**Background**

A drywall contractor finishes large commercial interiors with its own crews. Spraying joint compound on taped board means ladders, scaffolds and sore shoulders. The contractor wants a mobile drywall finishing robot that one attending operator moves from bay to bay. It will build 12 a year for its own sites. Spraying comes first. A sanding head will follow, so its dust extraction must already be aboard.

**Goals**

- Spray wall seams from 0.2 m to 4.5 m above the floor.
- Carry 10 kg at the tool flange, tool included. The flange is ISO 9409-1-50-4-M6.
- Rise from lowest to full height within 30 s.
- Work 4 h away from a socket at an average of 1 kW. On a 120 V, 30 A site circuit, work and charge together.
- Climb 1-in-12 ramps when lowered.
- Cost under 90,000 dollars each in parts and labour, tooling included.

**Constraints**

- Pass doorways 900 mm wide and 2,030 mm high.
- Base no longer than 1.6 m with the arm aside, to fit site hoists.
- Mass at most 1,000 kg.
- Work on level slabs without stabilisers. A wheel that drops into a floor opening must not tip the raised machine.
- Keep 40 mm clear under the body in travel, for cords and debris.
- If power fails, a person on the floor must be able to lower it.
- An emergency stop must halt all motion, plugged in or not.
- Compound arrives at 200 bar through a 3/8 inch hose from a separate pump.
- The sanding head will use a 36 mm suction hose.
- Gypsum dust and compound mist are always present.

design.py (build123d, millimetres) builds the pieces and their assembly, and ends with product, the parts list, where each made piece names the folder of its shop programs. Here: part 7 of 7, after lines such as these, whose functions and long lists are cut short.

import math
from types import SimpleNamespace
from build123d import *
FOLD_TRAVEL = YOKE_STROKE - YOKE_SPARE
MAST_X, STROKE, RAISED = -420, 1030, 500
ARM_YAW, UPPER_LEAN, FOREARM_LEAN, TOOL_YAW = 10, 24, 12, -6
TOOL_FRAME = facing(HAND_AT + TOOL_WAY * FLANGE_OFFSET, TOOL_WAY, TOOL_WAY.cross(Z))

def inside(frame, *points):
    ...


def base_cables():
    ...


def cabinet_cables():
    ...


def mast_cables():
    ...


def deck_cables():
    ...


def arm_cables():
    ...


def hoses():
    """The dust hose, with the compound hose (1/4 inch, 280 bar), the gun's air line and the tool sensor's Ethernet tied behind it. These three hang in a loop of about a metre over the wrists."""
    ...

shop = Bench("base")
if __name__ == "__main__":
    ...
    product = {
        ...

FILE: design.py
        # Supply
        # 24 V, 250 A: four 6 V batteries in series, through the terminal fuse and the main contactor to the motor controller, on 35 mm2 cable.
        # 24 V, 150 A: the terminal fuse's second stud to the inverter-charger, so that the cord charges with the key off.
        # 24 V, 5 x 5 A: fused taps that the key relay switches, for the computer, the network switch, the safety controller, the base board and the inverter's remote input;
        # the safety controller's supply feeds the cabinet's fan.
        # 0 V: 10 mm2 from the motor controller's battery negative to the negative bus, and 2.5 mm2 from there to computer, network switch, safety controller, base board and the main contactor's coils.
        # 24 V, 2 A on the deck: from the network switch's tap, up the signal cord to the deck junction box; it feeds the deck fan, the camera's 12 V converter, and the mast junction box with the lidars.
        # 120 V, 17 A: the inverter, or the cord at the inlet; through the deck contactor and up the power cord (3 x 4 mm2) to the arm controller, whose outlets feed the dust extractor and the compressor.
        # 120 V, 22 A at the inlet: 17 for the deck and 5 for the charger, on contacts of 50 A. No battery current passes it.
        # Earth: from the inlet to a screw of its own on the chassis, on to studs on both shells and both doors, and up the power cord through the arm controller to a screw on the deck.
        # 48 V, 10 A and 30 A at peak: the arm controller; a bus with CAN runs through the six hollow joints from drive board to drive board, and on to the tool module.
        # The bus is two wires and a twisted pair: 2.5 mm2 on XT30 plugs as far as the elbow, and 0.75 mm2 on Micro-Fit plugs in the wrists, which the controller holds to 8 A together.
        # On the large boards CAN has four-way plugs of its own; the brake's has two ways and the encoders' six, so that none fits another's socket.
        # The bodies of the bus's and the motors' plugs go on after the wires are threaded.
        # 24 V, 0.6 A at the tool: the tool module's converter.
        # Drivers and inputs
        # Wheel motors (26 A, 65 A at peak) and the pump motor: the motor controller. Each wheel has 2 x 6 mm2, and a second cable for brake and encoder; the pump has two leads.
        # Lift and steering valves on the power unit, the holding valve's coil, tower light, height sensor and steering encoder: the base board, one cable each.
        # To lift, pump and lift valve are on. To lower, the holding valve alone is on, and the oil goes back through the lift valve at rest; without power the red handle at the tail opens it.
        # Each arm motor (15 A at peak; 6 A in the wrists), brake and pair of encoders: the joint's own drive board. Gun valve: the tool module's switched output.
        # Ethernet: computer, network switch, signal cord, deck junction box; from there arm controller, deck camera, tool sensor and the lidars' junction box. CAN joins computer, base board and motor controller.
        # Stowed switch, both guard switches, tilt sensor and motion alarm: the safety controller, one cable each. The guards are locked after 45 mm of lift, and both channels of the stowed switch
        # open at 70, as they do if its cable breaks. From there on a tilt or an unlocked guard drops the main contactor. The alarm sounds ahead of and through each move of wheels and lift.
        # Stop circuit
        # All three buttons are wired to the safety controller on two channels with test pulses, the deck's on screened pairs of their own in the signal cord. It drops the main contactor, the deck contactor and the
        # valves' supply, so that all brakes close, the holding valve shuts and the gun closes, on battery and on the cord. A further pair stops the arm controller at once. The key cuts the safety controller itself.
        "cables": base_cables() + cabinet_cables() + mast_cables() + deck_cables() + arm_cables() + hoses(),
        "order": shop.steps,
        "show": [
            {"move": {"lift 1": FOLD_TRAVEL - RAISED, "steer": 35}, "seconds": 0.5},
            {"move": {"lift 1": -RAISED, "guard yoke": -FOLD_TRAVEL}, "seconds": 0.2},
            {"move": {"steer": 0, "roll": 450}, "seconds": 0.7},
            {"move": {"lift 1": FOLD_TRAVEL - RAISED, "guard yoke": 0}, "seconds": 0.2},
            {"move": {"lift 1": -400, "base": ARM_YAW, "shoulder": 51, "elbow": -44, "wrist 1": 7, "wrist 2": TOOL_YAW - ARM_YAW}, "seconds": 0.9},
            {"move": {"lift 1": STROKE - RAISED, "shoulder": 12, "elbow": -30, "wrist 1": -18}, "seconds": 1},
            {"move": {"lift 2": STROKE, "shoulder": -17, "elbow": -70, "wrist 1": -87}, "seconds": 1},
            {"move": {"lift 3": 550, "wrist 3": 90, "base": ARM_YAW - 20, "wrist 2": TOOL_YAW - ARM_YAW + 20}, "seconds": 0.6},
            {"move": {"base": ARM_YAW + 25, "wrist 2": TOOL_YAW - ARM_YAW - 25}, "seconds": 1},
        ],
        "spec": {"grams": 907000, "volts": 24, "watts": 1000, "run_hours": 4, "mates": [["Tool flange-1", "PCD 50"]],
                 "flows": [{"of": "water", "bar": 200, **{end: list(p) for end, p in zip(("in", "out"), inside(TOOL_FRAME, (0, -38, 80), (0, 0, 148)))}, "bore": 0.8}]},
    }
